**Hand-over after the visit to the technical colleges' group**

They teach robot navigation with ROS 2 and have too few machines to go round. They want a small two-wheeled mobile robot with a scanning lidar, one for each pair of students. Expect 50 a year.

**What it must do**
- See all round at 0.15 to 12 m, at least 5 scans a second, with nothing on the robot in the beam. A camera looks forward.
- Drive at 0.25 m/s on the level, climb a 1 in 10 ramp, and turn round in a lane 450 mm wide.
- Report how far each wheel has turned.
- Run for a 3-hour lesson and recharge from ordinary USB chargers.
- Carry another 0.5 kg of sensor on top. Teachers will add things.
- Cut the drives by a hand switch while the computer stays on, and stop driving when commands cease.

**Limits**
- 1.1 kg without the added sensor.
- It goes back, leads plugged in, into a storage tray 320 x 200 x 180 mm inside.
- Smooth indoor floors, 10 to 35 °C, dry.
- A school technician repairs it with hand tools. The battery must come off without any.

**What it must take**
- The course's computer, a Raspberry Pi 4: 85 x 56 mm, 2.7 mm holes on 58 x 49, fed with 5 V by USB-C.
- The course's camera, a Pi camera V2: 25 x 24 mm, holes on 21 x 12.5, with a 16 mm flat cable.

**Money**

Parts, bought and made, should stay under €350 a robot, including any tooling spread over the first year.

**Who makes it**

Our own workshop has a lathe, a small mill, a laser cutter, a sheet folder, resin and filament printers and a soldering bench. Outside we can call on moulders, foundries, sheet-metal and turning shops, circuit-board houses and the usual catalogue and electronics dealers.

---

## What the lesson asks of the wheels

The worst case is the full 1.1 kg plus 0.5 kg of sensor on the ramp. That is 15.7 N of weight: 1.56 N to climb and about 0.47 N of rolling drag (3 %). On 66 mm wheels, 2.03 N x 33 mm / 2 = 0.034 N m each.

A catalogue gearmotor with a 1:48 metal gearbox gives 0.04 N m rated and 0.08 at stall, at 4.5 V, and turns at 90 rpm unloaded. On the level each wheel needs 0.008 N m, so the speed falls to about 81 rpm, or 0.28 m/s. Its Hall encoder reports the travel.

## Keeping the beam level and clear

| Choice | Option | Result |
|---|---|---|
| Third support | None; balance on two wheels | 1° of tilt moves the beam 0.21 m at 12 m, more than its height above the floor. Rejected |
| | Ball caster behind | Level at rest, and no swivel to kick the heading. Chosen |
| Layout | One deck | Lidar 97, bank 137, computer 56 and driver 43 in a row make 333 mm; the tray has 320. With the computer beside the bank and the driver beside a 75 mm controller board it is 309, and the leads need 26 more. Rejected |
| | Two decks | Boards between, lidar and bank above. Chosen |
| Lidar's place | Between the decks | A 5 mm post 56 mm away hides 5°, and the boards hide more. Rejected |
| | On posts above | Beam 167 above the floor, bank's top 127. Chosen |

The lidar is bought whole and calibrated. It reaches 0.15 to 12 m at 5.5 turns a second.

The 450 mm lane allows 225 mm from the middle of the axle to the farthest point. The bank may therefore overhang the tail, but not by much. Its centre lies 99 behind the axle and the caster 117, so its weight falls between the supports.

## Stacking the heights

The gearboxes lie against the lower deck's underside, which puts it 44.15 above the floor. The tallest rigid thing to house between the decks is the camera case, whose top is 45.5 above the lower deck. Stock 50 mm standoffs clear it by 4.5. 
The lidar stands on 45 mm posts, for the sake of the added sensor. Beside the bank only strips about 12 and 19 mm wide are free, so the sensor rides on a 3 mm shelf over the bank. The bank's top is at 127.2; hook-and-loop tape and shelf bring that to 135.2. The lidar's lens window begins 6 below the beam, at 160.7. That leaves 25 mm for the sensor, where 30 mm posts would leave 10, and the storage tray still has 4 to spare.

The lower deck is 3 thick. At its weakest section between axle and caster the openings leave 70 mm of width. With all 16 N at the middle of the 117 mm between axle and caster, 16 x 117 / 4 / (70 x 3² / 6) = 4.5 MPa, and even trebled at a slot's end that is under a third of the 50 or so at which PLA breaks.

## Hanging the motors

Two T-shaped plates hang through the deck beside each gearbox, the inner one in a slot and the outer one in a notch at the deck's edge, and two M3 x 30 screws clamp all three. The inner plate holds its nuts by a press fit, so that one hand can hold the gearbox and the other turn the screws. Two lugs under the deck stop the gearbox where the holes line up.

The wheel pushes onto the shaft's flats without an outer bearing. At 8 N a wheel, the shaft bends by 8 x 18.35 mm = 147 N mm where the flats begin, about 14 MPa in steel. The play in the gearbox's plain bores remains, and the wheel will lean by it.

## Five volts, and a driver that wastes some

One USB power bank feeds everything and arrives with its protection and charger. 10 Ah x 3.7 V x 0.8 = 30 Wh, which at 9 W lasts 3.3 h. A second such bank would add about 206 g and take the robot past 1.1 kg.

The cheap L298N module has screw terminals that students can follow, but it loses 2.5 V. Straight from 5 V the motors would get 2.5 V and about 50 rpm, or 0.17 m/s: too slow. A step-up converter to 7 V restores 4.5 V. At rated torque it draws about 1.25 A from an outlet good for 3 A. A MOSFET bridge with less loss would save that heat; I accept it for price and easy replacement.

A controller board holds the microcontroller, converter, stop switch and a socket for each lead. Resettable fuses, rail switch and pull-down resistors belong on it too, but aren't in the model yet. The drives' rail is live only while the switch is on and the microcontroller asks for it.

The switch sits at the board's right edge, with its lever 28 ahead of the axle and 59 above the floor. At the edge's rear end, 15 ahead of the axle, the tyre is 62 high and would hide it; here the tyre is 50 high. A 15 mm fingertip laid on the tyre has its middle at 33 + √(40.5² - 28²) = 62 and covers the lever. Off is toward the tail, so that a finger in front of the lever can push it off.

## Making fifty

A moulding tool at, say, €5,000 adds €100 to each of the first 50 robots, for one piece. Laser-cut sheet would suit the decks' outlines, but not the lugs, pockets and raised lands. Filament printing needs no tooling and makes all of these at once.

| Piece | Material | Process and what it asks |
|---|---|---|
| Lower deck | PLA | Printed top face down, so lugs, nut pockets and countersinks are on the underside |
| Upper deck | PLA | Printed flat; 0.5 mm lands under the front lidar posts match the rear posts' washers |
| Sensor shelf | PLA | Printed flat; twelve M3 holes beside the tapes, with room for nuts below |
| Motor holder, nut holder (2 each) | PETG | Printed flat and solid, load along the layers; bears the motor's warmth |
| Board carrier | PETG | Printed flat, bosses up; takes tapping screws beside the warm driver |
| Camera bracket | PLA | Printed on its back, so its spring fingers bend along the layers |
| Camera case | PLA | Printed on its front face, open side up |
| Controller board | FR4 | Etched and soldered; 1.6 thick |

The carrier is separate because its ten bosses, 8 and 10 high, would spoil the lower deck's flat printing face.

Bought besides: wheels with tyres, caster, brass and steel posts, nylon spacers, fan with heat sink, serial adapter, leads and screws.

## Leads

- A six-wire ribbon from each motor crosses under the lower deck and rises through an opening near the axle.
- The camera's flat cable runs between the decks, its slack looped on the left.
- The computer's supply lead loops behind the tail, and its two data leads loop out on the right.
- One seven-way lead serves the lidar. No wire crosses a turning joint.

## Building and repairing

1. Fit spacers and standoffs to the lower deck, then holders, motors, caster and wheels.
2. Screw down the carrier, boards and computer, and plug them together.
3. Bolt on the camera bracket, snap in the case and lay the cable.
4. Join the lidar to the upper deck on the bench, then fix the deck with six screws.
5. Press the bank onto its hook-and-loop tape, and the sensor shelf onto the tape on the bank.

The shelf and the bank peel off by hand and bare the two rear deck screws. Unplug the leads and take out all six deck screws, and the upper deck lifts off with the lidar.

## Against the brief

| Target | Verdict |
|---|---|
| 0.15 to 12 m, 5 scans/s, clear beam | Met: 5.5 scans/s; sensor shelf 31.5 below the beam |
| Forward camera | Met: at the nose |
| 0.25 m/s | Met by calculation: 0.28 fully loaded |
| Ramp 1 in 10 | Torque met by calculation: 0.034 of 0.04 N m; grip to be tested: the driven tyres carry only about 6 of the 16 N, so they need a friction of 0.34 |
| 450 mm lane | Met: sweeps about 396, lead included |
| Wheel travel | Met: an encoder on each motor; accuracy to be tested |
| 3 h, USB charging | 3.3 h at 9 W, to be tested; steady climbing shortens it. Cells worn by a tenth give under 3 h, so a larger bank within the mass limit has to be found. Charging met |
| 0.5 kg on top | Met up to 25 mm high: it rides on the shelf over the bank, 99 behind the axle and ahead of the caster. Missed for anything taller, which would stand in the beam |
| Drive switch; stop without commands | Switch's place met: at the controller board's right edge, within a finger's reach over the tyre; the rail switch behind it has yet to be drawn; the command stop is firmware, to be tested |
| 1.1 kg | Not shown: estimated at 0.99, but about 1.04 before the leads if all prints are solid. Their filling has to be set and a robot weighed |
| Tray 320 x 200 x 180 | Met: about 273 x 165 x 176 with leads |
| Computer and camera | Met: both sit on their own holes |
| 10 to 35 °C | To be tested beside the driver, which sheds 2 W at rated torque. If the PLA deck above it nears 55 °C, that deck must be PETG |
| Hand tools; battery by hand | Met |
| €350 | Not costed; served by printing, catalogue motors and the cheap driver. A priced parts list and the print hours for 50 a year are needed before release |

Weak spots:
- At the nose, 0.5 kg gives 39 kg mm about the axle against the bank's 20, so the robot may tip. The added sensor belongs on the shelf, but nothing keeps it off the wings. The upper deck's spare wing holes have to go.
- A sensor taller than 25 mm on the shelf stands in the beam. The colleges have to say whether they mean to add any.
- The data leads stand about 5 mm outside the right tyre, and the supply lead 26 mm behind the bank. Both can snag. Angled plugs have to bring them in.
- The camera case cannot slide out until the upper deck is off.
- There is no brake, so the robot can roll when parked on a ramp. Holding it takes 0.026 N m a wheel; if the gearboxes' drag proves less, a chock must be supplied.
- With both wheels stalled the converter draws about 2.6 A, more than the fuse's 2 A holding current but below its 3.5 A opening point. The firmware must cut the drives after a second. If it hangs, motors and driver would go on heating, so the microcontroller's watchdog timer is set to reset it after a second, which turns the drives off. This is to be tested with the command stop.

design.py (build123d, millimetres) builds the pieces and their assembly, and ends with product, the parts list, where each made piece names the folder of its shop programs. Its other words: bodies: what moves as one, the first standing still; joins: how the copies of a body hold; joints: a tree, each at 0 in the pose drawn; flexible: thin and springy; couples: gears, screws, belts and cables; rolls: how it runs on the floor; cables: drawn only; order: each copy with the way it comes from, and how far; show: about six seconds of the product at work; slack: loose by nature, but captive; along: threaded on before the wire is fixed; in_place: wound, tied or threaded where it sits; carries: the load of its use; yearly: how many are made in a year; spec: the ratings, loads, sizes and flows of such a product; drives: what moves each axis. Part 1 of 3:

FILE: design.py
"""A two-wheeled lidar robot. +x is the tail, -y the left side; the origin lies on the floor under the axle."""
import math

from build123d import *


# ---- Heights
TYRE_D, TYRE_W, TRACK = 66, 25, 135
AXLE_Z = TYRE_D / 2
BOX_H, BOX_W = 22.3, 18.7  # TT gearbox
DECK_T, DECK_GAP = 3, 50
LOWER_Z = AXLE_Z + BOX_H / 2
LOWER_TOP = LOWER_Z + DECK_T
UPPER_Z = LOWER_TOP + DECK_GAP
UPPER_TOP = UPPER_Z + DECK_T

# ---- Decks; what lies off the centre line is mirrored
DECK_W, WING_W, WING_X, NOSE_L = 100, 151, -45, 33.5
TAIL_X, TAIL_SIDE_X, TAIL_R = 134.5, 127, 9
M3_HOLE, M25_HOLE, M2_HOLE = 3.4, 2.9, 2.5
WING_HOLE_AT, WING_HOLE_STEP, WING_ANGLE = (-63.2, 53.7), 7, 63
WING_SLOT_AT, WING_SLOT = (-58, 51), (30, 3.2)
NOSE_SLOT_X, NOSE_SLOT = -65.7, (64, 3)
BIG_HOLE_X, BIG_HOLE_D = -49.5, 20
FRONT_WINDOWS_AT, REAR_WINDOWS_AT, WINDOW, WINDOW_STEP = (-45.2, 33), (85.5, 39.5), (9, 5), 8
CROSS_Y, CROSS_LONG, CROSS_SHORT = 21.7, (21, 6.6), (7, 14.4)
BOARD_SLOT_Y, BOARD_SLOT = 17.5, (12, 3)
SPARE_HOLES = [(-52.5, 48.2, 3), (-60.6, 24.3, 3.8), (-35.6, 43.3, 3.4), (-29.2, 40.4, 3.6), (-23, 24.3, 3.8), (-17.2, 33.4, 5),
               (30.6, 14.2, 4.5), (47, 45, 3), (57, 45, 3), (61, 37.5, 4), (104.5, 15, 3.4), (128.5, 15, 3.4)]
WING_STANDOFF_AT, MIDDLE_STANDOFF_AT, REAR_STANDOFF_AT = (-49.2, 54.8), (41, 44), (127, 27.5)  # a USB-C plug of the standard's full 12.35 passes the rear one
SINK_HEAD_D = 6.8  # ISO 10642 M3

# ---- Hexagon posts (bought)
HEX_AF, HEX_CHAMFER = 5, 0.4
STUD_D, STUD_L, RELIEF_D, RELIEF_W = 3, 6, 2.3, 1.5
TAP_L, BORE_L, LIDAR_THREAD, THREAD_PITCH = 7, 9, 2.5, {2.5: 0.45, 3: 0.5}
CASTER_POST_L, LIDAR_POST_L = 25, 45
PI_SPACER_L = 10

# ---- TT gearmotor, 1:48: x toward the motor, z along the output shaft
MOTOR_Y = 38.8
BOX_NOSE, BOX_END, BOX_R, BOX_WALL = -11.2, 26, 3.5, 1.2
MOUNT_X, MOUNT_PITCH = 20.6, 17.5
CASE_SCREW_X, CASE_SCREW_Y = 23, 5
NECK_END, NECK_D, NECK_W = 37.4, 21.4, 17.2
CAN_X, CAN_END, CAP_END, CAN_D, CAN_W = 27.5, 48, 52.5, 20.2, 15.2  # 130-size motor
ENCODER_X, COVER_END, SOCKET_X, SOCKET_Z = 58, 65.7, 55.7, -18.5
SHAFT_D, SHAFT_FLATS, SHAFT_L, FLATS_L = 5.4, 3.7, 9, 8
MODULE, BACKLASH, PRESSURE_ANGLE = 0.5, 0.05, 20
PINION_T, CROWN_T, SMALL_T, LARGE_T, LAST_T, OUTPUT_T = 8, 24, 15, 30, 9, 36
PIN_X, PIN_D = MODULE * (SMALL_T + LARGE_T) / 2, 2
HOLDER_T, HOLDER_W, HOLDER_HEAD, HOLDER_DROP = 3, 12, (18, 3), 13
HOLDER_YS = [MOTOR_Y + side * (BOX_W + HOLDER_T) / 2 for side in (-1, 1)]
SLOT_PLAY, LEAD_IN = 0.2, 0.6
TRAP_DEPTH, TRAP_GRIP = 1.2, 0.06  # ISO 4032 M3 nuts are pressed half into the inner holder
LUG, LUG_Y, LUG_PLAY = (2.4, 2.4, 2.1), 7.7, 0.1  # two behind each gearbox put its holes in line with the holders'

# ---- TT wheel (bought with its tyre on): z along the axle, outward
RIM_LIP_D, RIM_SEAT_D, RIM_BORE_D, RIM_STEP_D, RIM_LIP_T = 53.5, 51, 48.4, 44, 1.2
SPOKES, SPOKE_TIP_W, SPOKE_ROOT_W, SPOKE_FACE, SPOKE_T = 5, 6.4, 12.6, 11, 4
DISH_D, DISH_FLOOR_D, DISH_DEPTH, DIMPLE_R = 19, 9.5, 5, 15.5
HUB_D, HUB_GRIP, HUB_PLAY, HUB_DEPTH = 10, 0.08, 0.1, 7.8  # the socket grips the shaft's flats, and clears its round
WHEEL_OUT = TRACK / 2 - MOTOR_Y
HUB_FLOOR = BOX_W / 2 + SHAFT_L - WHEEL_OUT
TREAD_BLOCKS, TREAD_DEPTH, TYRE_SEAM = 24, 1.1, 0.3

# ---- Caster
CASTER_X, CASTER_PITCH, BALL_D, SMALL_BALL_D, FLANGE_T = 117, 40, 15, 2.5, 1.2
CASTER_TOP = LOWER_Z - CASTER_POST_L

# ---- Camera mount: z from the lower deck's top
CAMERA_FRONT, CAMERA_SCREW_AT = -78.3, (-75, 7.2)
BRACKET_W, BRACKET_D, BRACKET_H, BRACKET_FOOT = 40, 10, 21, 6
CASE_W, CASE_D, CASE_BOTTOM, CASE_TOP, CASE_WALL, CASE_PLAY = 32.6, 10.5, 12.5, 45.5, 1.6, 0.2
RAIL_H, RAIL_PLAY, RAIL_LEAD, RIB_R, RIB_CRUSH = 1.5, 0.5, 1, 0.5, 0.04
LEDGE_Y, LEDGE_Z, BARB, BARB_RISE = 13.8, 18.5, 0.7, 0.6
CATCH_ROOT_T, CATCH_T, CATCH_W, CATCH_R = 1.6, 1, 2.8, 1  # the fingers taper, so that they bend evenly
LENS_Z, LENS_BLOCK = 25, 8.5
CAMERA_HOLES = [(side * 10.5, LENS_Z + rise) for side in (-1, 1) for rise in (0, 12.5)]  # Pi camera: 21 x 12.5
CAMERA_BOARD_X = CAMERA_FRONT + 5.8
FLAT_W, FLAT_T = 16, 0.3  # 15-way flat cable

# ---- RPLIDAR A1 (bought whole): z from the top of its base
LIDAR_FRONT_FEET, LIDAR_REAR_FEET = (-28, 28), (42, 20)  # RPLIDAR A1 feet: 56 and 40 wide, 70 apart
LIDAR_X = NOSE_SLOT_X - LIDAR_FRONT_FEET[0]
BASE_T, BASE_FOOT, WASHER_D, WASHER_T, SCREW_SINK = 4.5, 6, 7, 0.5, 2.2
LIDAR_Z = UPPER_TOP + WASHER_T + LIDAR_POST_L + BASE_FOOT
LAND_D = 6  # under the front posts, as high as the rear washers, so that the lidar stands level
BASE_CORNER, BASE_NOSE = (-31.4, 31.8), -33.5
BASE_FLANK = [(0, 33.5), (24, 32), (41, 26.5), (54, 17.5), (61.5, 8.5), (63.5, 0)]
BEARING_ID, BEARING_OD, BEARING_W, BEARING_TOP, BEARING_NIP = 25, 37, 7, -1.5, 0.2  # 6805, pressed in and clamped
BEARING_BOTTOM = BEARING_TOP - BEARING_W
OUTER_SHOULDER_D, INNER_SHOULDER_D, HUB_BORE_D = 34, 28, 16
WELL_D, WELL_BOTTOM, WELL_SCREW_R, LIDAR_BOARD_Z = 50, -9.5, 22, -14
INDEX_R, INDEX_TEETH, INDEX_H = 20.6, 15, 3.4
BELT_D, BELT_Z, DRUM_PITCH_R, PULLEY_PITCH_R, PULLEY_X = 2, 2.4, 35, 8.75, 47
PULLEY_D, PULLEY_Z, PULLEY_H, PULLEY_BORE, PULLEY_LEAD_IN = 18.5, 0.5, 4.4, 2, 0.3
PULLEY_RIM_T, PULLEY_DISH, PULLEY_HUB_D = 0.5, (12.5, 0.4), 4
ROTOR_BOTTOM, WEB_Z, WEB_T, CORE_Z = 0.7, 4.2, 1.5, 7
HUB_SCREW_R, RETAINER_T, TAPPING_D = 10.25, 1.5, 2.2
BOBBIN_PIN_R, COIL_LEAD_R, LIDAR_SOCKET_Y = 4.6, 5.5, -23
CAP_D, CAP_TOP, CAP_WALL, CAP_RING_D = 70, 24, 1.6, 29.5
CAP_SCREW_R, CAP_SCREW_ANGLES, CAP_HOLE_D, HEAD_TURN = 28.5, (90, 225, 315), 5.4, 6
OPTICS_Z, LASER_X, LENS_X = 15, -13, 12.5
LIDAR_MOTOR_D, LIDAR_MOTOR_L, LIDAR_MOTOR_PITCH = 32, 19.5, 17  # RF-500 motor

# ---- Boards
BOARD_T, TAPE_T = 1.6, 1
PI_L, PI_W, PI_T, PI_HOLE_IN, PI_HOLES = 85, 56, 1.4, 3.5, (58, 49)  # Raspberry Pi 4
PI_CORNER = (123, -48.5)
PI_HOLES_AT = [(PI_CORNER[0] - PI_HOLE_IN - a, PI_CORNER[1] + PI_HOLE_IN + b) for a in (0, PI_HOLES[1]) for b in (0, PI_HOLES[0])]
PI_USB_YS, PI_USB_ZS, PI_POWER_X, PI_CAMERA_AT = (9, 27), (4, 12.3), 11.2, (45, 11.5)
PROCESSOR_AT, PROCESSOR = (29.3, 32.5), (15, 15, 2.4)
COOLER_W, COOLER_H, FAN_H = 20, 4, 6
PITCH, JUMPER_H = 2.54, 14
ADAPTER_AT, ADAPTER_TURN, ADAPTER = (-26, -15.5), 25, (28, 19, 1.2)
STRAP_XS, STRAP_REACH, STRAP_FOOT, STRAP_T = (-11, 8), 18, 4, 0.1
# JST PH and XH: pitch; the plug's thickness, depth and flange; the socket's wall and floor
JST = {"PH": (2, 3.2, 5, 1.5, 0.65, 1), "XH": (2.5, 4.1, 5.5, 2.8, 0.8, 1.5)}
PH_AXIS = JST["PH"][1] / 2 + JST["PH"][4]  # the height of a lying socket's middle

# ---- L298N module (bought)
DRIVER_X, DRIVER_W, DRIVER_R, DRIVER_HOLES, BOARD_HOLE_D = 35, 43, 2, 37, 3.2
BRIDGE_BACK, BRIDGE_HOLE_Z = 11, 17.5  # Multiwatt 15
SINK_W, SINK_H, SINK_BASE, SINK_FIN_L, SINK_FIN_T, SINK_FINS, SINK_PIN_X = 23, 24, 4.5, 6, 1.2, 6, 9
MOTOR_TERMINAL_AT, POWER_TERMINAL_AT, HEADER_AT = (17, -6.8), (-7.5, -17), (7.8, -18.5)
TERMINAL_PITCH, TERMINAL_D, TERMINAL_H, TERMINAL_MOUTH_Z = 5, 7.4, 10, 3

# ---- Controller board, in the robot's own x and y
CONTROLLER_OUTLINE = [(-65, 14), (-54, 3), (-31, 3), (-31, -13), (10, -13), (10, 13), (-11, 13), (-11, 48), (-54, 48), (-65, 37)]
CONTROLLER_R, CONTROLLER_HOLES = 2, [SPARE_HOLES[1][:2], SPARE_HOLES[2][:2], (-27, -5), (6, 0)]
NANO_AT, NANO_PINS, NANO_ROWS, STRIP_H = (-34, 30.2), 15, 6 * PITCH, 8.5  # Arduino Nano
CONVERTER_AT, CONVERTER, CONVERTER_PINS, CONVERTER_RISE = (-37, 11.5), (36, 17, 1.2), (30, 6.5), 2.5  # MT3608 module
RIBBON_X, RIBBON_Y = -5.5, 9.3
SWITCH_AT, SWITCH, SWITCH_LEVER = (-27, 45.8), (8.6, 4.4, 4.7), (2, 4)  # far enough ahead for a finger to pass over the tyre
# Its sockets: family, ways, middle, and the way in which the pins count up. Only the two for the motors are alike.
PORTS = {"supply": ("XH", 2, (-15, 16.6), -90), "power": ("XH", 6, (-7.5, 0), 0), "control": ("PH", 4, (-20, -7), -90),
         "left": ("PH", 6, (RIBBON_X, -RIBBON_Y), 0), "right": ("PH", 6, (RIBBON_X, RIBBON_Y), 180)}

# ---- Board carrier: a frame between the deck's openings, bolted through four of its holes
CARRIER_T, CARRIER_R, SPINE_W, BAR_W, FRONT_ARM_Y = 2.4, 2, 18, 7, 16.5
CARRIER_SCREW_AT, CARRIER_PAD_D = (SPARE_HOLES[2][0], -SPARE_HOLES[2][1]), 9
BOSS_H, BOSS_D, PI_BOSS_D, PILOT = 8, 7.5, 6, 0.8  # a tapping screw's pilot hole, as a share of its size
FENCE_W, FENCE_T, FENCE_PLAY = 6, 1.6, 0.3

# ---- Power bank
BANK_AT, BANK, BANK_SEAM, BANK_WALL = (99, 3.5), (137, 68, 22), 9, 1.5
BANK_CORNER_RS, BANK_EDGE_RS = (10.5, 14), (4.5, 9.5)  # front and rear; below and above
BANK_TAPE, BANK_TAPE_XS = (20, 40, 2.5), (58, 112)  # hook and loop: the bank peels off by hand and bares the rear deck screws
SHELF, SHELF_HOLES = (120, 80, 3), (20, 60, 6, 2)  # for the added sensor; the holes' pitches and numbers
CELL_D, CELL_L, CELL_X, CELL_STEP = 18.4, 65, -36, 19
OUTLET_YS = (-3.5, 15.5)
SIDE_OUTLET_X, CHARGE_X = -58.5, -52.5
USB_A, USB_C, USB_MINI, USB_MICRO = (12, 4.5), (8.3, 2.5), (6.8, 3), (6.9, 1.8)  # the plugs' shells
USB_TONGUE = (11.1, 1.8)  # USB-A: it fills the upper half, so that the plug goes in one way up
CONTACT_GRIP = 0.03  # how far a socket's springs are pressed aside

CUT = Mode.SUBTRACT
STANDING = (Align.CENTER, Align.CENTER, Align.MIN)


# ---------------------------------------------------------------- features
def block(xs, ys, zs, mode=Mode.ADD):
    """A box between two values on each axis."""
    with Locations((min(xs), min(ys), min(zs))):
        Box(*(abs(b - a) for a, b in (xs, ys, zs)), align=Align.MIN, mode=mode)


def about(middle, width):
    return middle - width / 2, middle + width / 2


def rods(d, span, places=((0, 0),), mode=Mode.ADD, along="z"):
    """Cylinders between two values along an axis; places are in the two other axes, in x, y, z order."""
    low, turn = min(span), {"x": (0, 90, 0), "y": (-90, 0, 0), "z": (0, 0, 0)}[along]
    with Locations(*[{"x": (low, a, b), "y": (a, low, b), "z": (a, b, low)}[along] for a, b in places]):
        Cylinder(d / 2, max(span) - low, rotation=turn, align=STANDING, mode=mode)


def turned(points, mode=Mode.ADD):
    """A (radius, z) outline revolved about z."""
    with BuildSketch(Plane.XZ) as profile:
        with BuildLine():
            Polyline(*points, close=True)
        make_face()
    return revolve(profile.sketch, Axis.Z, mode=mode)


def flatted(d, across, xs, mode=Mode.ADD):
    """A round with two flats, along x."""
    with BuildSketch(Plane.YZ.offset(xs[0])) as section:
        Circle(d / 2)
        Rectangle(d + 1, across, mode=Mode.INTERSECT)
    extrude(section.sketch, xs[1] - xs[0], mode=mode)


def plate(length, width, r, zs, at=(0, 0), mode=Mode.ADD):
    with BuildSketch(Plane.XY.offset(zs[0])) as outline:
        with Locations(at):
            RectangleRounded(length, width, r)
    extrude(outline.sketch, zs[1] - zs[0], mode=mode)


def polar(r, angle):
    return r * math.cos(math.radians(angle)), r * math.sin(math.radians(angle))


def ring_of(r, count, first=0):
    return [polar(r, first + k * 360 / count) for k in range(count)]


def both(*places):
    return [(x, side * y) for x, y in places for side in (-1, 1)]


def teeth(count, shift, zs, phase=0, plane=Plane.XY):
    """A spur gear with involute flanks; phase in pitches."""
    alpha, pitch_r = math.radians(PRESSURE_ANGLE), MODULE * count / 2
    base, tip, root = pitch_r * math.cos(alpha), pitch_r + MODULE * (0.9 + shift), pitch_r - MODULE * (1.25 - shift)
    involute = lambda a: math.tan(a) - a
    thick = (math.pi / 2 + 2 * shift * math.tan(alpha) - BACKLASH / MODULE) / count + involute(alpha)
    half = lambda r: math.degrees(thick - involute(math.acos(min(base / r, 1))))
    radii, step = (root, (max(root, base) + tip) / 2, tip), 360 / count
    with BuildSketch(plane.offset(zs[0])) as outline:
        with BuildLine():
            for k in range(count):
                mid = (k + phase) * step
                rising, falling = ([polar(r, mid + side * half(r)) for r in radii] for side in (-1, 1))
                ThreePointArc(*rising)
                Line(rising[-1], falling[-1])
                ThreePointArc(*falling[::-1])
                Line(falling[0], polar(root, mid + step - half(root)))
        make_face()
    extrude(outline.sketch, zs[1] - zs[0], dir=plane.z_dir)


def jst_shell(family, ways, mode=Mode.ADD):
    """What enters a JST socket, from the origin toward -x. The pins count up along y, and the key toward +z fills a window in the wall."""
    pitch, thick, depth, _, wall, _ = JST[family]
    block((-depth, 0), about(0, ways * pitch + 0.5), about(0, thick - CONTACT_GRIP * (mode == CUT)), mode)
    block((-depth, 0), about(0, (ways - 1) * pitch + 0.2 * (mode == CUT)), (0, thick / 2 + wall + 0.1 * (mode == CUT)), mode)


def smooth(points, steps):
    """Points on a Catmull-Rom curve through the given ones."""
    p = [Vector(v) for v in points]
    p = [p[0] * 2 - p[1], *p, p[-1] * 2 - p[-2]]
    return [(b * 2 + (c - a) * t + (a * 2 - b * 5 + c * 4 - d) * t**2 + (b * 3 - a - c * 3 + d) * t**3) / 2
            for a, b, c, d in zip(p, p[1:], p[2:], p[3:]) for t in (k / steps for k in range(steps))] + [p[-2]]


def headings(points):
    p = [Vector(v) for v in points]
    inner = [((b - a).normalized() + (c - b).normalized()).normalized() for a, b, c in zip(p, p[1:], p[2:])]
    return [(p[1] - p[0]).normalized(), *inner, (p[-1] - p[-2]).normalized()]


def square_to(way, heading):
    return (Vector(way) - heading * heading.dot(Vector(way))).normalized()


# ---------------------------------------------------------------- chassis
def deck_outline(upper):
    """The outline and the openings that both decks share."""
    with BuildSketch() as deck:
        with BuildLine():
            tail = ThreePointArc((TAIL_SIDE_X, -DECK_W / 2), (TAIL_X, 0), (TAIL_SIDE_X, DECK_W / 2))
            Polyline(tail @ 1, (WING_X, DECK_W / 2), (WING_X, -DECK_W / 2), tail @ 0)
        make_face()
        fillet(deck.vertices().filter_by_position(Axis.X, TAIL_SIDE_X - 1, TAIL_SIDE_X + 1), TAIL_R)
        with Locations((WING_X, 0)):
            nose = Ellipse(WING_W / 2, NOSE_L, rotation=90, mode=Mode.PRIVATE)
        add(split(nose, Plane.YZ.offset(WING_X), Keep.BOTTOM, mode=Mode.PRIVATE))
        fillet(deck.vertices().filter_by_position(Axis.X, WING_X - 0.1, WING_X + 0.1), 1)
        with Locations((NOSE_SLOT_X, 0)):
            SlotOverall(*NOSE_SLOT, rotation=90, mode=CUT)
        with Locations((BIG_HOLE_X, 0)):
            Circle(BIG_HOLE_D / 2, mode=CUT)
        for x, y, d in [*SPARE_HOLES, *((*at, M3_HOLE) for at in (WING_STANDOFF_AT, MIDDLE_STANDOFF_AT, REAR_STANDOFF_AT, (CASTER_X, CASTER_PITCH / 2), CAMERA_SCREW_AT)),
                        *((x, -y, M25_HOLE) for x, y in PI_HOLES_AT[::2])]:
            with Locations(*both((x, y))):
                Circle(d / 2, mode=CUT)
        with Locations(*both(*[(WING_HOLE_AT[0] + dx, WING_HOLE_AT[1] + dy) for dx, dy in (polar(k * WING_HOLE_STEP, WING_ANGLE) for k in (-1, 0, 1))])):
            Circle(1.5, mode=CUT)
        for side in (-1, 1):
            with Locations((WING_SLOT_AT[0], side * WING_SLOT_AT[1])):
                SlotOverall(*WING_SLOT, rotation=side * WING_ANGLE, mode=CUT)
        with Locations(*both(FRONT_WINDOWS_AT)), GridLocations(0, WINDOW_STEP, 1, 3):
            RectangleRounded(*WINDOW, 0.8, mode=CUT)
        with Locations(*both(REAR_WINDOWS_AT)), GridLocations(WINDOW_STEP, 0, 3, 1):
            RectangleRounded(*WINDOW[::-1], 0.8, mode=CUT)
        with Locations(*both((PI_HOLES_AT[2][0], BOARD_SLOT_Y))):
            SlotOverall(*BOARD_SLOT, rotation=90, mode=CUT)
        with Locations(*both(*[(MOUNT_X, y) for y in HOLDER_YS])):
            Rectangle(HOLDER_W + 2 * SLOT_PLAY, HOLDER_T + 2 * SLOT_PLAY, mode=CUT)
        # On the upper deck each cross stops short, and leaves a land for the lidar's rear post.
        land = (CROSS_LONG[0] - CROSS_SHORT[0]) / 2 + 2 if upper else 0
        with Locations(*both((-land / 2, CROSS_Y))):
            RectangleRounded(CROSS_LONG[0] - land, CROSS_LONG[1], 0.8, mode=CUT)
        with Locations(*both((-1 if upper else 0, CROSS_Y))):
            RectangleRounded(CROSS_SHORT[0] - (2 if upper else 0), CROSS_SHORT[1], 0.8, mode=CUT)
    return deck.sketch


DRIVER_HOLES_AT = both(*[(x, DRIVER_HOLES / 2) for x in about(DRIVER_X, DRIVER_HOLES)])
LIDAR_FEET = both(LIDAR_FRONT_FEET, LIDAR_REAR_FEET)
REAR_POSTS = [(LIDAR_X + x, y) for x, y in both(LIDAR_REAR_FEET)]


def make_lower_deck():
    with BuildPart() as deck:
        extrude(deck_outline(upper=False), DECK_T, dir=(0, 0, 1))
        with Locations(*both(WING_STANDOFF_AT, MIDDLE_STANDOFF_AT)):  # these standoffs' screws lie flush
            Cone(SINK_HEAD_D / 2, M3_HOLE / 2, (SINK_HEAD_D - M3_HOLE) / 2, align=STANDING, mode=CUT)
        for side in (-1, 1):
            block(about(MOUNT_X, 8), (side * (HOLDER_YS[0] - 6), side * HOLDER_YS[0]), (0, 0.6), CUT)  # room for the upper motor nut
            with BuildSketch(Plane.XY.offset(DECK_T - LEAD_IN)):  # the mouth of the inner holder's slot
                with Locations((MOUNT_X, side * HOLDER_YS[0])):
                    Rectangle(HOLDER_W + 2 * SLOT_PLAY, HOLDER_T + 2 * SLOT_PLAY)
            extrude(amount=LEAD_IN, taper=-35, mode=CUT)
        with Locations(*both(*[(BOX_END + LUG_PLAY, y) for y in about(MOTOR_Y, 2 * LUG_Y)])):
            Box(*LUG, align=(Align.MIN, Align.CENTER, Align.MAX))
        chamfer(deck.edges().group_by(Axis.Z)[0].group_by(Axis.X)[0], LEAD_IN)
    return deck.part


def make_upper_deck():
    with BuildPart() as deck:
        extrude(deck_outline(upper=True), DECK_T, dir=(0, 0, 1))
        rods(M25_HOLE, (0, DECK_T), REAR_POSTS, CUT)
        with BuildSketch(Plane.XY.offset(DECK_T)):
            with Locations(*both((NOSE_SLOT_X, LIDAR_FRONT_FEET[1]))):
                Circle(LAND_D / 2)
            with Locations((NOSE_SLOT_X, 0)):
                SlotOverall(*NOSE_SLOT, rotation=90, mode=CUT)
        extrude(amount=WASHER_T)
    return deck.part


def make_sensor_shelf():
    """Lies on the bank by hook-and-loop tape; the tape's height leaves room for nuts under the holes."""
    length, width, t = SHELF
    with BuildPart() as shelf:
        plate(length, width, 4, (0, t))
        with GridLocations(*SHELF_HOLES):
            Cylinder(M3_HOLE / 2, t, align=STANDING, mode=CUT)
    return shelf.part


def fence(hole, turn, reach, width=FENCE_W):
    """A wall with a lead-in, for the edge of a board that lies reach from its hole."""
    face, top = reach + FENCE_PLAY, BOSS_H + BOARD_T + LEAD_IN
    with BuildSketch(Plane(hole, x_dir=polar(1, turn), z_dir=polar(1, turn - 90))) as section:
        Polygon((0, 0), (face + FENCE_T, 0), (face + FENCE_T, top), (face + LEAD_IN, top), (face, top - LEAD_IN), (face, BOSS_H), (0, BOSS_H), align=None)
    extrude(section.sketch, width / 2, both=True)


def make_board_carrier():
    """Carries the controller board, the driver and the computer's right side, for which the deck has too few holes."""
    (nose, side, front, rear), (pi_tail, pi_bolt) = CONTROLLER_HOLES, PI_HOLES_AT[1::2]
    (edge_xs, edge_ys), margin = zip(*CONTROLLER_OUTLINE), (DRIVER_W - DRIVER_HOLES) / 2
    bars = [((side[0], pi_tail[0]), (0, 0), SPINE_W), ((side[0], side[0]), (CARRIER_SCREW_AT[1], side[1]), BAR_W),
            ((nose[0], side[0]), (FRONT_ARM_Y, FRONT_ARM_Y), BAR_W), ((nose[0], nose[0]), (FRONT_ARM_Y, nose[1]), BAR_W),
            *[((x, x), about(0, DRIVER_HOLES), BAR_W) for x in about(DRIVER_X, DRIVER_HOLES)], *[((x, x), (0, y), BAR_W) for x, y in (pi_tail, pi_bolt)]]
    with BuildPart() as carrier:
        with BuildSketch() as frame:
            for (x0, x1), (y0, y1), width in bars:
                with Locations(((x0 + x1) / 2, (y0 + y1) / 2)):
                    Rectangle(x1 - x0 + BAR_W, y1 - y0 + width)
            fillet(frame.vertices(), CARRIER_R)
            with Locations(CARRIER_SCREW_AT):
                Circle(CARRIER_PAD_D / 2)
        extrude(amount=CARRIER_T)
        rods(BOSS_D, (0, BOSS_H), CONTROLLER_HOLES + DRIVER_HOLES_AT)
        rods(PI_BOSS_D, (0, PI_SPACER_L), [pi_tail, pi_bolt])
        for hole, turn, reach in ((side, 90, max(edge_ys) - side[1]), (rear, 0, max(edge_xs) - rear[0]),
                                  (front, -90, front[1] - min(edge_ys)), (front, 180, front[0] - CONTROLLER_OUTLINE[2][0])):
            fence(hole, turn, reach)
        for hole, turns in ((DRIVER_HOLES_AT[1], (90, 180)), (DRIVER_HOLES_AT[2], (-90, 0))):
            for turn in turns:
                fence(hole, turn, margin, 2 * (margin + FENCE_PLAY + FENCE_T))
        rods(M3_HOLE, (0, BOSS_H), [nose, side, CARRIER_SCREW_AT], CUT)
        with Locations((*CARRIER_SCREW_AT, CARRIER_T)):
            Cone(M3_HOLE / 2, SINK_HEAD_D / 2, (SINK_HEAD_D - M3_HOLE) / 2, align=(Align.CENTER, Align.CENTER, Align.MAX), mode=CUT)
        rods(3 * PILOT, (0, BOSS_H), [front, rear, *DRIVER_HOLES_AT], CUT)
        rods(M25_HOLE, (0, PI_SPACER_L), [pi_bolt], CUT)
        rods(2.5 * PILOT, (0, PI_SPACER_L), [pi_tail], CUT)
    return carrier.part


def holder_plate():
    """A T that hangs through the deck; y = 0 is the axle's height."""
    neck = LOWER_TOP - AXLE_Z
    with BuildSketch() as outline:
        with Locations((0, -HOLDER_DROP)):
            Rectangle(HOLDER_W, HOLDER_DROP + neck, align=(Align.CENTER, Align.MIN))
        fillet(outline.vertices().group_by(Axis.Y)[0], 1.5)
        with Locations((0, neck)):
            Rectangle(*HOLDER_HEAD, align=(Align.CENTER, Align.MIN))
        fillet(outline.vertices().group_by(Axis.Y)[-1], 1)
        with Locations(*both((0, MOUNT_PITCH / 2))):
            Circle(M3_HOLE / 2, mode=CUT)
    extrude(outline.sketch, HOLDER_T / 2, both=True)
    with Locations(*[(0, -HOLDER_DROP, z) for z in about(0, HOLDER_T)]):  # the tip leads into the slot
        Box(HOLDER_W, LEAD_IN, LEAD_IN, rotation=(45, 0, 0), mode=CUT)


def make_motor_holder():
    """The outer holder, under the screws' heads."""
    with BuildPart() as holder:
        holder_plate()
    return holder.part


def make_nut_holder():
    """The inner holder, with two nut traps toward +z."""
    flats, lead = NUTS[3][0] - TRAP_GRIP, LEAD_IN / 2
    with BuildPart() as holder:
        holder_plate()
        for y in about(0, MOUNT_PITCH):
            for depth, wider in ((TRAP_DEPTH, 0), (lead, 0), (0, lead)):
                with BuildSketch(Plane.XY.offset(HOLDER_T / 2 - depth)):
                    with Locations((0, y)):
                        RegularPolygon(flats / 2 + wider, 6, major_radius=False)
            loft(ruled=True, mode=CUT)
    return holder.part


def hexagon(length, across=HEX_AF):
    """Hexagon bar with its corners chamfered at both ends."""
    with BuildSketch() as section:
        RegularPolygon(across / 2, 6, major_radius=False)
    extrude(section.sketch, length)
    flat, past = across / 2, across / 2 + 2 * HEX_CHAMFER
    turned([(0, 0), (flat, 0), (past, 2 * HEX_CHAMFER), (past, length - 2 * HEX_CHAMFER), (flat, length), (0, length)], Mode.INTERSECT)


def tapped(d, mouth, way):
    """A blind tapped hole with its countersink and its drill's point."""
    core = (d - THREAD_PITCH[d]) / 2
    profile = [(0, 0), (d / 2 + 0.2, 0), (d / 2, 0.2), (d / 2, TAP_L), (core, TAP_L), (core, BORE_L), (0, BORE_L + 0.6 * core)]
    turned([(r, mouth + way * depth) for r, depth in profile], CUT)


def stud_post(length):
    with BuildPart() as post:
        hexagon(length)
        tapped(STUD_D, length, -1)
        turned([(0, 0), (RELIEF_D / 2, 0), (RELIEF_D / 2, -RELIEF_W), (STUD_D / 2, -RELIEF_W), (STUD_D / 2, HEX_CHAMFER - STUD_L),
                (STUD_D / 2 - HEX_CHAMFER, -STUD_L), (0, -STUD_L)])
    return post.part


def make_deck_standoff():
    return stud_post(DECK_GAP)


def make_caster_post():
    return stud_post(CASTER_POST_L)


def tapped_post(length, d):
    with BuildPart() as post:
        hexagon(length)
        tapped(d, 0, 1)
        tapped(d, length, -1)
    return post.part


def make_tapped_standoff():
    return tapped_post(DECK_GAP, STUD_D)


def make_lidar_post():
    return tapped_post(LIDAR_POST_L, LIDAR_THREAD)


def make_spacer(d, length):
    """A nylon male-female spacer."""
    with BuildPart() as spacer:
        hexagon(length, NUTS[d][0])
        rods(d, (-STUD_L, 0))
        rods(d, (1, length), mode=CUT)
    return spacer.part


# ---------------------------------------------------------------- gearmotor (bought
BOX_PEGS = both((BOX_NOSE + 2.4, BOX_H / 2 - 2.4), (8, BOX_H / 2 - 1.4))


def make_gearbox_half(side):
    """side 1: the half that the shaft leaves; -1: the inner half."""
    face, floor, middle = BOX_W / 2, BOX_W / 2 - BOX_WALL, (BOX_NOSE + BOX_END) / 2
    with BuildPart() as half:
        block((BOX_NOSE, BOX_END), about(0, BOX_H), (-face, face))
        fillet(half.edges().filter_by(Axis.Z).group_by(Axis.X)[0], BOX_R)
        fillet([e for e in half.edges() if abs(abs(e.center().Z) - face) < 0.01 and e.center().X < BOX_END - 1], 0.8)
        plate(BOX_END - BOX_NOSE - 2 * BOX_WALL, BOX_H - 2 * BOX_WALL, BOX_R - BOX_WALL, (-floor, floor), (middle, 0), CUT)
        flatted(NECK_D, NECK_W, (BOX_END, NECK_END))
        flatted(CAN_D, CAN_W, (CAN_X, NECK_END), CUT)
        rods(6.1, (BOX_END - BOX_WALL, CAN_X), mode=CUT, along="x")
        block((BOX_NOSE - 5, BOX_NOSE), about(0, 5), about(0, 3))
        rods(2.8, about(0, 3), [(BOX_NOSE - 2.6, 0)], CUT)
        block(about(31, 2), about(0, 4), (side * NECK_W / 2, side * (NECK_W / 2 + 2.4)))
        rods(4.6, (-floor, floor), both((MOUNT_X, MOUNT_PITCH / 2), (CASE_SCREW_X, CASE_SCREW_Y)))
        rods(2.6, (-floor, floor), BOX_PEGS)
        rods(3.2, (-face, face), both((MOUNT_X, MOUNT_PITCH / 2)), CUT)
        rods(2, (-6, face), both((CASE_SCREW_X, CASE_SCREW_Y)), CUT)
        rods(3.7, (6, face), both((CASE_SCREW_X, CASE_SCREW_Y)), CUT)
        rods(4, (face, face + 2), [(PIN_X, 0)])
        rods(PIN_D, about(0, 2 * face - 1), [(PIN_X, 0)], CUT)
        rods(7.1, (0, face), mode=CUT)
        rods(8, (-floor, 1 - floor))
        rods(4.1, (0.4 - face, 0), mode=CUT)
        split(bisect_by=Plane.XY, keep=Keep.TOP if side > 0 else Keep.BOTTOM)
        rods(1.4, (0, 2.5), BOX_PEGS, CUT if side > 0 else Mode.ADD)
    return half.part


def make_gearbox_screw():
    with BuildPart() as screw:
        turned([(0, -11), (1, -11), (1, 0), (1.75, 0), (1.75, 0.8), (1.2, 1.4), (0, 1.4)])
        cross_recess(2, 1.4)
    return screw.part


def make_gear_pin():
    with BuildPart() as pin:
        Cylinder(PIN_D / 2, BOX_W - 1)
    return pin.part


def make_crown_gear():
    """Face teeth for the motor's pinion, and the first spur pinion."""
    pitch_r = MODULE * CROWN_T / 2
    with BuildPart() as gear:
        teeth(SMALL_T, 0.2, (-8.05, -4))
        rods(2 * pitch_r + 1, (-4, -2.8))
        rods(3.6, (-2.8, 2.85))
        with BuildSketch(Plane.YZ.offset(pitch_r - 0.4)) as section:
            Polygon((-0.5, -2.8), (0.5, -2.8), (0.12, -1.7), (-0.12, -1.7), align=None)
        tooth = extrude(section.sketch, 0.85, mode=Mode.PRIVATE)
        with PolarLocations(0, CROWN_T, start_angle=180 / CROWN_T):
            add(tooth)
        rods(PIN_D + 0.05, (-9, 9), mode=CUT)
    return gear.part


def make_second_gear():
    """Runs loose on the output shaft."""
    with BuildPart() as gear:
        teeth(LARGE_T, -0.2, (-7.05, -4.4))
        rods(6, (-4.4, 2.4))
        teeth(SMALL_T, 0.2, (2.4, 5.1))
        rods(4.06, (-9, 9), mode=CUT)
    return gear.part


def make_third_gear():
    with BuildPart() as gear:
        teeth(LARGE_T, -0.2, (2.9, 4.8), phase=0.5)
        teeth(LAST_T, 0.35, (4.8, 8.05))
        rods(PIN_D + 0.05, (-9, 9), mode=CUT)
    return gear.part


def double_d(d, across, zs, mode=Mode.ADD):
    """The TT shaft's end."""
    with BuildSketch(Plane.XY.offset(zs[0])) as section:
        Circle(d / 2)
        Rectangle(d + 1, across, mode=Mode.INTERSECT)
    extrude(section.sketch, zs[1] - zs[0], mode=mode)


def make_output_gear():
    tip = BOX_W / 2 + SHAFT_L
    with BuildPart() as gear:
        teeth(OUTPUT_T, -0.35, (5.2, 7.4))
        turned([(0, -8.85), (2, -8.85), (2, 5.2), (4.5, 5.2), (4.5, 8.05), (3.5, 8.05), (3.5, tip - FLATS_L - 0.5),
                (SHAFT_D / 2, tip - FLATS_L - 0.5), (SHAFT_D / 2, tip - FLATS_L), (0, tip - FLATS_L)])
        double_d(SHAFT_D, SHAFT_FLATS, (tip - FLATS_L, tip))
        chamfer(gear.edges().group_by(Axis.Z)[-1], 0.3)
        rods(1.9, (tip - 6, tip), mode=CUT)
    return gear.part


def make_motor_can():
    with BuildPart() as can:
        flatted(CAN_D, CAN_W, (CAN_X, CAN_END))
        flatted(CAN_D - 1.2, CAN_W - 1.2, (CAN_X + 0.6, CAN_END), CUT)
        rods(6.1, (CAN_X - 1.6, CAN_X), along="x")
        rods(2.05, (CAN_X - 1.6, CAN_END), mode=CUT, along="x")
    return can.part


def make_motor_magnet():
    with BuildPart() as magnet:
        with BuildSketch(Plane.YZ.offset(CAN_X + 3.5)):
            Circle(CAN_D / 2 - 0.6)
            Circle(6.9, mode=CUT)
            Polygon((0, 0), polar(15, -42), polar(15, 42), align=None, mode=Mode.INTERSECT)
        extrude(amount=13)
    return magnet.part


def make_motor_end_cap():
    """With its bush, two brush leaves and two terminals."""
    with BuildPart() as cap:
        flatted(CAN_D, CAN_W, (CAN_END, CAP_END))
        flatted(CAN_D - 2.4, CAN_W - 2.4, (CAN_END, CAP_END - 1), CUT)
        rods(9, (CAP_END, CAP_END + 2), along="x")
        rods(2.05, (CAN_END, CAP_END + 2), mode=CUT, along="x")
        for side in (-1, 1):
            block((CAN_END + 0.5, CAN_END + 2), (-side * 1.5, side * 9), (side * 1.82, side * 2.1))
            block((CAP_END, ENCODER_X), about(side * 7, 2), about(0, 0.4))
    return cap.part


def make_motor_rotor():
    """Shaft, three wound poles and commutator."""
    with BuildPart() as rotor:
        with BuildSketch(Plane.YZ.offset(CAN_X + 5)):
            Circle(6.5)
            Circle(5.6, mode=CUT)
            with PolarLocations(6, 3, start_angle=60):
                Rectangle(3, 1.8, mode=CUT)
            with PolarLocations(3, 3):
                Rectangle(6, 2)
        extrude(amount=10)
        with BuildSketch(Plane.YZ.offset(CAN_X + 3)):
            with PolarLocations(3.4, 3):
                RectangleRounded(3, 5, 1)
        extrude(amount=14)
        rods(2, (PIN_X + 4.7, COVER_END - 2.2), along="x")
        rods(3.6, (CAN_END - 2.5, CAP_END - 1.1), along="x")
        rods(3.6, (CAN_X + 0.7, CAN_X + 5), along="x")
    return rotor.part


def make_motor_pinion():
    with BuildPart() as pinion:
        teeth(PINION_T, 0.3, (PIN_X + 4.7, PIN_X + 9), plane=Plane.YZ)
        rods(2, (PIN_X, BOX_END), mode=CUT, along="x")
    return pinion.part


def make_encoder_magnet():
    with BuildPart() as magnet:
        rods(9, (ENCODER_X + 2.5, ENCODER_X + 5), along="x")
        rods(2, (ENCODER_X, COVER_END), mode=CUT, along="x")
    return magnet.part


def make_encoder_board():
    """With two Hall sensors in quadrature."""
    xs = (ENCODER_X, ENCODER_X + 1.2)
    with BuildPart() as board:
        flatted(17.6, 15.6, xs)
        block(xs, about(0, 13.6), (SOCKET_Z + 2.7, 0))
        rods(3, xs, mode=CUT, along="x")
        block((xs[1], xs[1] + 4), (5.3, 6.8), about(0, 4))
        block((xs[1], xs[1] + 4), about(0, 4), (5.3, 6.8))
    return board.part


ENCODER_PORT = Plane((SOCKET_X, 0, SOCKET_Z), x_dir=(0, 0, -1), z_dir=(-1, 0, 0)).location


def make_encoder_socket():
    """JST PH, six ways, with the tails of its pins."""
    with BuildPart() as socket:
        block(about(SOCKET_X, 2 * (ENCODER_X - SOCKET_X)), about(0, 14), (SOCKET_Z, SOCKET_Z + 7.5))
        with GridLocations(0, JST["PH"][0], 1, 6):
            block((CAP_END - 0.2, SOCKET_X), about(0, 0.6), about(SOCKET_Z + 6.3, 0.6))
        with Locations(ENCODER_PORT):
            jst_shell("PH", 6, CUT)
    return socket.part


def make_encoder_cover():
    with BuildPart() as cover:
        flatted(BOX_H - 0.1, 20, (NECK_END, ENCODER_X))
        chamfer(cover.edges().group_by(Axis.X)[0], 0.9)
        flatted(20, 17.6, (ENCODER_X, COVER_END))
        with Locations(*both((ENCODER_X - 1.6, BOX_H / 2 - 0.9))), Locations((0, 0, -3.5)):  # a moulded pip on each side
            Sphere(0.85)
        block((ENCODER_X, COVER_END), about(0, BOX_H - 0.6), about(0, 4.5))
        block((CAP_END - 0.5, COVER_END), about(0, 16), (SOCKET_Z + 1.5, 0))
        for side in (-1, 1):
            block((BOX_END + 2.5, NECK_END + 1), about(0, 7), (side * NECK_W / 2, side * 9.6))
        block(about(31, 2), about(0, 4), about(0, 24), CUT)
        flatted(CAN_D, CAN_W, (NECK_END, CAP_END), CUT)
        flatted(18.2, 16, (CAP_END, COVER_END - 1.2), CUT)
        block((CAP_END + 0.9, COVER_END - 1.2), about(0, 14), (SOCKET_Z + 2.5, 0), CUT)
        block((CAP_END + 0.9, ENCODER_X), about(0, 14), (SOCKET_Z, 0), CUT)
        block((CAP_END - 0.5, CAP_END + 0.9), about(0, 12), (-13.5, -11), CUT)
    return cover.part


# ---------------------------------------------------------------- wheel
def spoke_star(z, wider):
    with BuildSketch(Plane.XY.offset(z)) as star:
        tip, root, reach = SPOKE_TIP_W / 2 + wider, SPOKE_ROOT_W / 2 + wider, RIM_BORE_D / 2 + 0.4
        crotch = root / math.sin(math.pi / SPOKES)
        corners = [Vector(p).rotate(Axis.Z, k * 360 / SPOKES) for k in range(SPOKES) for p in ((reach, -tip), (reach, tip), polar(crotch, 180 / SPOKES))]
        Polygon(*corners, align=None)
        fillet([v for v in star.vertices() if math.hypot(v.X, v.Y) < crotch + 1], 3)
    return star.sketch


def make_rim():
    edge, lip, seat, bore = TYRE_W / 2, RIM_LIP_D / 2, RIM_SEAT_D / 2, RIM_BORE_D / 2
    back, floor, mouth = SPOKE_FACE - SPOKE_T, SPOKE_FACE - DISH_DEPTH, HUB_FLOOR - HUB_DEPTH
    with BuildPart() as rim:
        turned([(bore, -edge), (lip, -edge), (lip, RIM_LIP_T - edge), (seat, RIM_LIP_T - edge), (seat, edge - RIM_LIP_T), (lip, edge - RIM_LIP_T),
                (lip, edge), (bore + 0.6, edge), (bore, edge - 0.6), (bore - 0.4, back + 1), (RIM_STEP_D / 2, back + 0.5), (RIM_STEP_D / 2, back - 1), (bore, back - 2)])
        loft([spoke_star(back, 0.9), spoke_star(SPOKE_FACE, 0)], ruled=True)
        turned([(0, mouth), (HUB_D / 2 - 0.5, mouth), (HUB_D / 2, mouth + 0.5), (HUB_D / 2, floor - 3), (DISH_D / 2 + 0.5, back + 0.5), (0, back + 0.5)])
        with PolarLocations(0, SPOKES):  # ribs behind the spokes
            block((HUB_D / 2 - 1, bore + 0.4), about(0, 1.6), (back - 5, back))
        turned([(0, floor), (DISH_FLOOR_D / 2, floor), (DISH_D / 2 - 1.2, SPOKE_FACE - 1.8), (DISH_D / 2, SPOKE_FACE), (0, SPOKE_FACE)], CUT)
        rods(1.6, (SPOKE_FACE - 0.6, SPOKE_FACE), ring_of(DIMPLE_R, SPOKES), CUT)
        double_d(SHAFT_D + HUB_PLAY, SHAFT_FLATS - HUB_GRIP, (mouth, HUB_FLOOR), CUT)  # TT shaft, 5.4 with flats of 3.7
        chamfer(rim.faces().sort_by(Axis.Z)[0].inner_wires()[0].edges(), 0.4)
    return rim.part


def tyre_round(r):
    """The section inside a crown of radius r, revolved."""
    edge, bore = TYRE_W / 2, RIM_SEAT_D / 2
    with BuildSketch(Plane.XZ) as section:
        with BuildLine():
            crown = Polyline((r - 0.9, 1.2 - edge), (r - 0.2, -edge / 2), (r, 0), (r - 0.2, edge / 2), (r - 0.9, edge - 1.2))
            upper = ThreePointArc(crown @ 1, (r - 1.5, edge - 0.3), (r - 2.6, edge))
            lower = ThreePointArc((r - 2.6, -edge), (r - 1.5, 0.3 - edge), crown @ 0)
            Polyline(upper @ 1, (bore, edge), (bore, -edge), lower @ 0)
        make_face()
    return revolve(section.sketch, Axis.Z, mode=Mode.PRIVATE)


def make_tyre():
    edge, r = TYRE_W / 2, TYRE_D / 2
    with BuildPart() as blocks:
        with BuildSketch(Plane.YZ.offset(r - 4)):
            for side in (-1, 1):
                Polygon(*[(y, side * z) for y, z in ((-3.1, 0.7), (0.5, 0.7), (3.1, 5.4), (-0.5, 5.4))][::side], align=None)
                with Locations((0.6, side * 9.5)):
                    Rectangle(5.6, 4.8)
        extrude(amount=5)
        add(tyre_round(r), rotation=(0, 0, 180), mode=Mode.INTERSECT)
    with BuildPart() as tyre:
        add(tyre_round(r - TREAD_DEPTH))
        rods(2 * (r - TREAD_DEPTH + TYRE_SEAM), about(0, TYRE_SEAM))
        with PolarLocations(0, TREAD_BLOCKS, start_angle=-8):
            add(blocks.part)
        for side in (-1, 1):
            rods(RIM_LIP_D, (side * edge, side * (edge - RIM_LIP_T)), mode=CUT)
        turned([(0, 4 - edge), (r - 5, 4 - edge), (r - 4, 6 - edge), (r - 4, edge - 6), (r - 5, edge - 4), (0, edge - 4)], CUT)
    return tyre.part


# ---------------------------------------------------------------- caster (bought): z = 0 is the flange's top
BALL_Z = BALL_D / 2 - CASTER_TOP
RACE_R = BALL_D / 2 + SMALL_BALL_D


def caster_flange(zs):
    with BuildSketch(Plane.XY.offset(zs[0])) as flange:
        centre_r, ear_r, ear_y = 16, 4.5, CASTER_PITCH / 2
        lean = math.degrees(math.asin((centre_r - ear_r) / ear_y))
        Circle(centre_r)
        for side in (-1, 1):
            (x0, y0), (x1, y1) = polar(centre_r, lean), polar(ear_r, lean)
            Polygon(*[(x, side * y) for x, y in ((x0, y0), (x1, ear_y + y1), (-x1, ear_y + y1), (-x0, y0))][::side], align=None)
        with Locations(*both((0, ear_y))):
            Circle(ear_r)
            Circle(M3_HOLE / 2, mode=CUT)
    extrude(flange.sketch, zs[1] - zs[0], dir=(0, 0, 1))


def make_caster_plate():
    with BuildPart() as lid:
        caster_flange((-FLANGE_T / 2, 0))
    return lid.part


def make_caster_body():
    top, lip = -FLANGE_T / 2, BALL_Z - 3.2
    with BuildPart() as body:
        caster_flange((-FLANGE_T, top))
        rods(27.4, (-FLANGE_T, top), mode=CUT)
        with BuildSketch(Plane.XZ):
            with BuildLine():
                blend = ThreePointArc((15.7, -FLANGE_T), (14.8, -FLANGE_T - 0.45), (14.3, -FLANGE_T - 1.4))
                outer = Spline(blend @ 1, (13.9, -5), (12.8, -8.5), (11.4, -11))
                nose = ThreePointArc((10.3, -11.4), (9.4, -13.6), (7.6, lip))
                inner = Spline((10.9, -10.5), (12.1, -8.3), (13.2, -4.9), (13.7, -FLANGE_T))
                throat = ThreePointArc((7.1, lip + 0.6), (8.9, -13.2), (9.7, -10.9))
                Line(outer @ 1, nose @ 0)
                Polyline(nose @ 1, (6.9, lip), throat @ 0)
                Line(throat @ 1, inner @ 0)
                Line(inner @ 1, blend @ 0)
            make_face()
        revolve(axis=Axis.Z)
    return body.part


def make_caster_cup():
    """The race of the small balls."""
    with BuildPart() as cup:
        with Locations((0, 0, BALL_Z)):
            Sphere(RACE_R + 0.6)
        rods(8, (BALL_Z + RACE_R - 1, -FLANGE_T / 2))
        with Locations((0, 0, BALL_Z)):
            Sphere(RACE_R, mode=CUT)
        split(bisect_by=Plane.XY.offset(BALL_Z + 2.5))
    return cup.part


def make_ball(d):
    with BuildPart() as ball:
        Sphere(d / 2)
    return ball.part


# ---------------------------------------------------------------- camera
CAMERA_MID = CAMERA_FRONT + BRACKET_D / 2
CAMERA_SOCKET_X, CAMERA_SOCKET_Z = CAMERA_BOARD_X + 2.2, LENS_Z - 9.5


def camera_rails(rows, mode):
    """A vee on each side of the case, which slides down into the bracket's cheeks; rows are (z, the vee's height)."""
    for side in (-1, 1):
        vees = []
        for z, height in rows:
            with BuildSketch(Plane.XY.offset(z), mode=Mode.PRIVATE) as vee:
                Polygon(*[(CAMERA_MID + x, side * (CASE_W / 2 + out)) for x, out in ((height, 0), (0, height), (-height, 0))][::side], align=None)
            vees.append(vee.sketch)
        loft(vees, ruled=True, mode=mode)

def make_camera_bracket():
    gap, face, tip, groove = CASE_W + 2 * CASE_PLAY, LEDGE_Y - CASE_PLAY, LEDGE_Y + BARB, RAIL_H + RAIL_PLAY
    back, ramp = face - CATCH_T, LEDGE_Z - BARB_RISE * CASE_PLAY / (CASE_PLAY + BARB)  # the barb's ramp lies on the ledge's edge
    catch = [(face - CATCH_ROOT_T, BRACKET_FOOT), (face, BRACKET_FOOT), (face, ramp), (tip, ramp + BARB_RISE), (tip, LEDGE_Z + 1),
             (back + 0.4, LEDGE_Z + 4), (back, LEDGE_Z + 4), (back, ramp)]
    with BuildPart() as bracket:
        with BuildSketch(Plane.YZ.offset(CAMERA_FRONT)):
            Rectangle(BRACKET_W, BRACKET_H, align=(Align.CENTER, Align.MIN))
            with Locations((0, BRACKET_FOOT)):
                RectangleRounded(gap - 2, BRACKET_H, 3, align=(Align.CENTER, Align.MIN), mode=CUT)
            with Locations((0, CASE_BOTTOM)):
                Rectangle(gap, BRACKET_H, align=(Align.CENTER, Align.MIN), mode=CUT)
        extrude(amount=BRACKET_D)
        chamfer([e for e in bracket.edges().group_by(Axis.Z)[-1] if abs(abs(e.center().Y) - gap / 2) < 0.01], LEAD_IN)
        camera_rails([(CASE_BOTTOM, groove), (BRACKET_H - LEAD_IN, groove), (BRACKET_H, groove + LEAD_IN)], CUT)
        with BuildSketch(Plane.YZ.offset(CAMERA_FRONT + BRACKET_D - CATCH_W)):  # two pointed fingers hold the case down, and let go at about 8 N
            for side in (-1, 1):
                Polygon(*[(side * y, z) for y, z in catch][::side], align=None)
        extrude(amount=CATCH_W)
        roots = bracket.edges().filter_by(Axis.X).filter_by_position(Axis.Z, BRACKET_FOOT - 0.01, BRACKET_FOOT + 0.01)
        fillet([e for e in roots if abs(abs(e.center().Y) - face + CATCH_ROOT_T) < 0.01], CATCH_R)
        rods(M3_HOLE, (0, BRACKET_FOOT), both(CAMERA_SCREW_AT), CUT)
    return bracket.part


def make_camera_case():
    back, inside, rail_z = CAMERA_FRONT + CASE_D, CAMERA_FRONT + CASE_WALL, CASE_BOTTOM + RAIL_LEAD
    rib = (RAIL_H + RAIL_PLAY) / 2 - (RIB_R - RIB_CRUSH) / math.sqrt(2)
    ribs = both(*[(x, CASE_W / 2 + rib) for x in about(CAMERA_MID, 2 * rib)])
    with BuildPart() as case:
        block((CAMERA_FRONT, back), about(0, CASE_W), (CASE_BOTTOM, CASE_TOP))
        chamfer(case.edges().filter_by(Axis.X), 0.4)
        block((inside, back), about(0, CASE_W - 2 * CASE_WALL), (CASE_BOTTOM + CASE_WALL, CASE_TOP - CASE_WALL), CUT)
        rods(4.8, (inside, CAMERA_BOARD_X), CAMERA_HOLES, along="x")
        rods(1.6, (CAMERA_FRONT + 0.8, CAMERA_BOARD_X), CAMERA_HOLES, CUT, "x")
        block((CAMERA_FRONT, inside), about(0, LENS_BLOCK + 0.5), about(LENS_Z, LENS_BLOCK + 0.5), CUT)
        block((CAMERA_BOARD_X, back), about(0, 2 * LEDGE_Y), (CASE_BOTTOM, CASE_BOTTOM + CASE_WALL), CUT)
        for side in (-1, 1):  # ledges for the bracket's fingers, chamfered below
            block((inside, back), (side * LEDGE_Y, side * (CASE_W / 2 - CASE_WALL)), (CASE_BOTTOM, LEDGE_Z))
        with BuildSketch(Plane.YZ.offset(CAMERA_BOARD_X)):
            Polygon((-LEDGE_Y - RAIL_LEAD, CASE_BOTTOM), (LEDGE_Y + RAIL_LEAD, CASE_BOTTOM), (LEDGE_Y, rail_z), (-LEDGE_Y, rail_z), align=None)
        extrude(amount=back - CAMERA_BOARD_X, mode=CUT)
        camera_rails([(CASE_BOTTOM, RAIL_H - RAIL_LEAD), (rail_z, RAIL_H), (BRACKET_H, RAIL_H)], Mode.ADD)
        # A crush rib on each flank takes up the rail's play, so that the camera keeps its aim
        rods(2 * RIB_R, (rail_z + RAIL_LEAD, BRACKET_H), ribs)
        with Locations(*[(x, y, rail_z) for x, y in ribs]):
            Cone(0.1, RIB_R, RAIL_LEAD, align=STANDING)
    return case.part


def make_camera_board():
    xs = (CAMERA_BOARD_X, CAMERA_BOARD_X + 1)
    with BuildPart() as board:
        block(xs, about(0, 25), (CAMERA_SOCKET_Z, CAMERA_SOCKET_Z + 24))
        fillet(board.edges().filter_by(Axis.X), 2)
        rods(2.2, xs, CAMERA_HOLES, CUT, "x")
    return board.part


def make_camera_lens():
    with BuildPart() as lens:
        block((CAMERA_FRONT + 0.2, CAMERA_BOARD_X), about(0, LENS_BLOCK), about(LENS_Z, LENS_BLOCK))
        rods(7.2, (CAMERA_FRONT - 0.8, CAMERA_FRONT + 0.2), [(0, LENS_Z)], along="x")
        rods(4.6, (CAMERA_FRONT - 0.8, CAMERA_FRONT - 0.4), [(0, LENS_Z)], CUT, "x")
        rods(2, (CAMERA_FRONT - 0.8, CAMERA_FRONT), [(0, LENS_Z)], CUT, "x")
    return lens.part


def make_camera_socket():
    with BuildPart() as socket:
        block((CAMERA_BOARD_X + 1, CAMERA_BOARD_X + 3.6), about(0, 20), (CAMERA_SOCKET_Z, CAMERA_SOCKET_Z + 5.5))
        block(about(CAMERA_SOCKET_X, FLAT_T - CONTACT_GRIP), about(0, FLAT_W), (CAMERA_SOCKET_Z, CAMERA_SOCKET_Z + 4), CUT)
    return socket.part


PI_TOP = LOWER_TOP + PI_SPACER_L + PI_T
PI_CAMERA = (PI_CORNER[0] - PI_CAMERA_AT[1], PI_CORNER[1] + PI_CAMERA_AT[0])
# The flat cable's middle line, and the way across it at each point.
FLAT_PATH = [
    *[((CAMERA_SOCKET_X, 0, LOWER_TOP + CAMERA_SOCKET_Z + rise), (0, 1, 0)) for rise in (4, 1.5, -1, -3.5)],
    ((-68, 0, 56), (0, 1, 0)), ((-61, -3.5, 55), (0.35, 1, 0.1)), ((-50, -10, 58), (0.3, 1, 0.2)), ((-39, -13, 65), (0.1, 1, 0.1)),
    ((-34, -15, 77), (-0.2, 1, 0)), ((-37.5, -19.5, 85), (-0.55, 0.85, 0)), ((-42.5, -25.5, 79), (-0.75, 0.65, 0)), ((-45, -28.5, 67), (-0.75, 0.65, 0)),
    ((-48.5, -33, 58), (-0.75, 0.65, 0)), ((-52, -37, 63), (-0.75, 0.65, 0)), ((-51, -36, 76), (-0.75, 0.65, 0)), ((-48, -33, 88), (-0.6, 0.8, 0)),
    ((-40, -29, 93.5), (-0.2, 1, 0)), ((-28, -29, 92), (0.3, 1, 0.1)), ((-18.5, -34, 86), (0.7, 0.65, 0.2)), ((-11.5, -42, 79.5), (0.9, 0.4, 0.2)),
    ((-7.5, -46, 72), (0.9, 0.4, 0.2)), ((-8.5, -41.5, 67.5), (0.9, 0.4, 0.2)), ((-12, -34, 70), (0.9, 0.3, 0.3)), ((-12.5, -25, 74), (0.65, 0, 0.75)),
    ((-6, -20, 76), (0.1, -0.1, 1)), ((4, -24.5, 74.5), (0.1, 0, 1)), ((16, -30, 73), (0.1, 0, 1)), ((35, -33, 71), (0, 0, 1)), ((54, -32, 72), (-0.1, 0, 1)),
    ((72, -29.5, 77), (-0.2, 0, 1)), ((92, -27, 82), (-0.2, 0, 1)), ((106, -23, 85), (0.1, -0.2, 1)), ((111.5, -13, 85), (0.8, 0, 0.6)),
    ((PI_CAMERA[0], -5.5, 80), (1, 0, 0.1)), *[((*PI_CAMERA, PI_TOP + rise), (1, 0, 0)) for rise in (13, 8, 4.5, 1.5)]]


def make_camera_cable():
    middle, across = (smooth(column, 3) for column in zip(*FLAT_PATH))
    with BuildPart() as cable:
        with BuildSketch(*[Plane(p, square_to(w, h), h) for p, w, h in zip(middle, across, headings(middle))]):
            Rectangle(FLAT_W, FLAT_T)
        loft(ruled=True)
    return cable.part
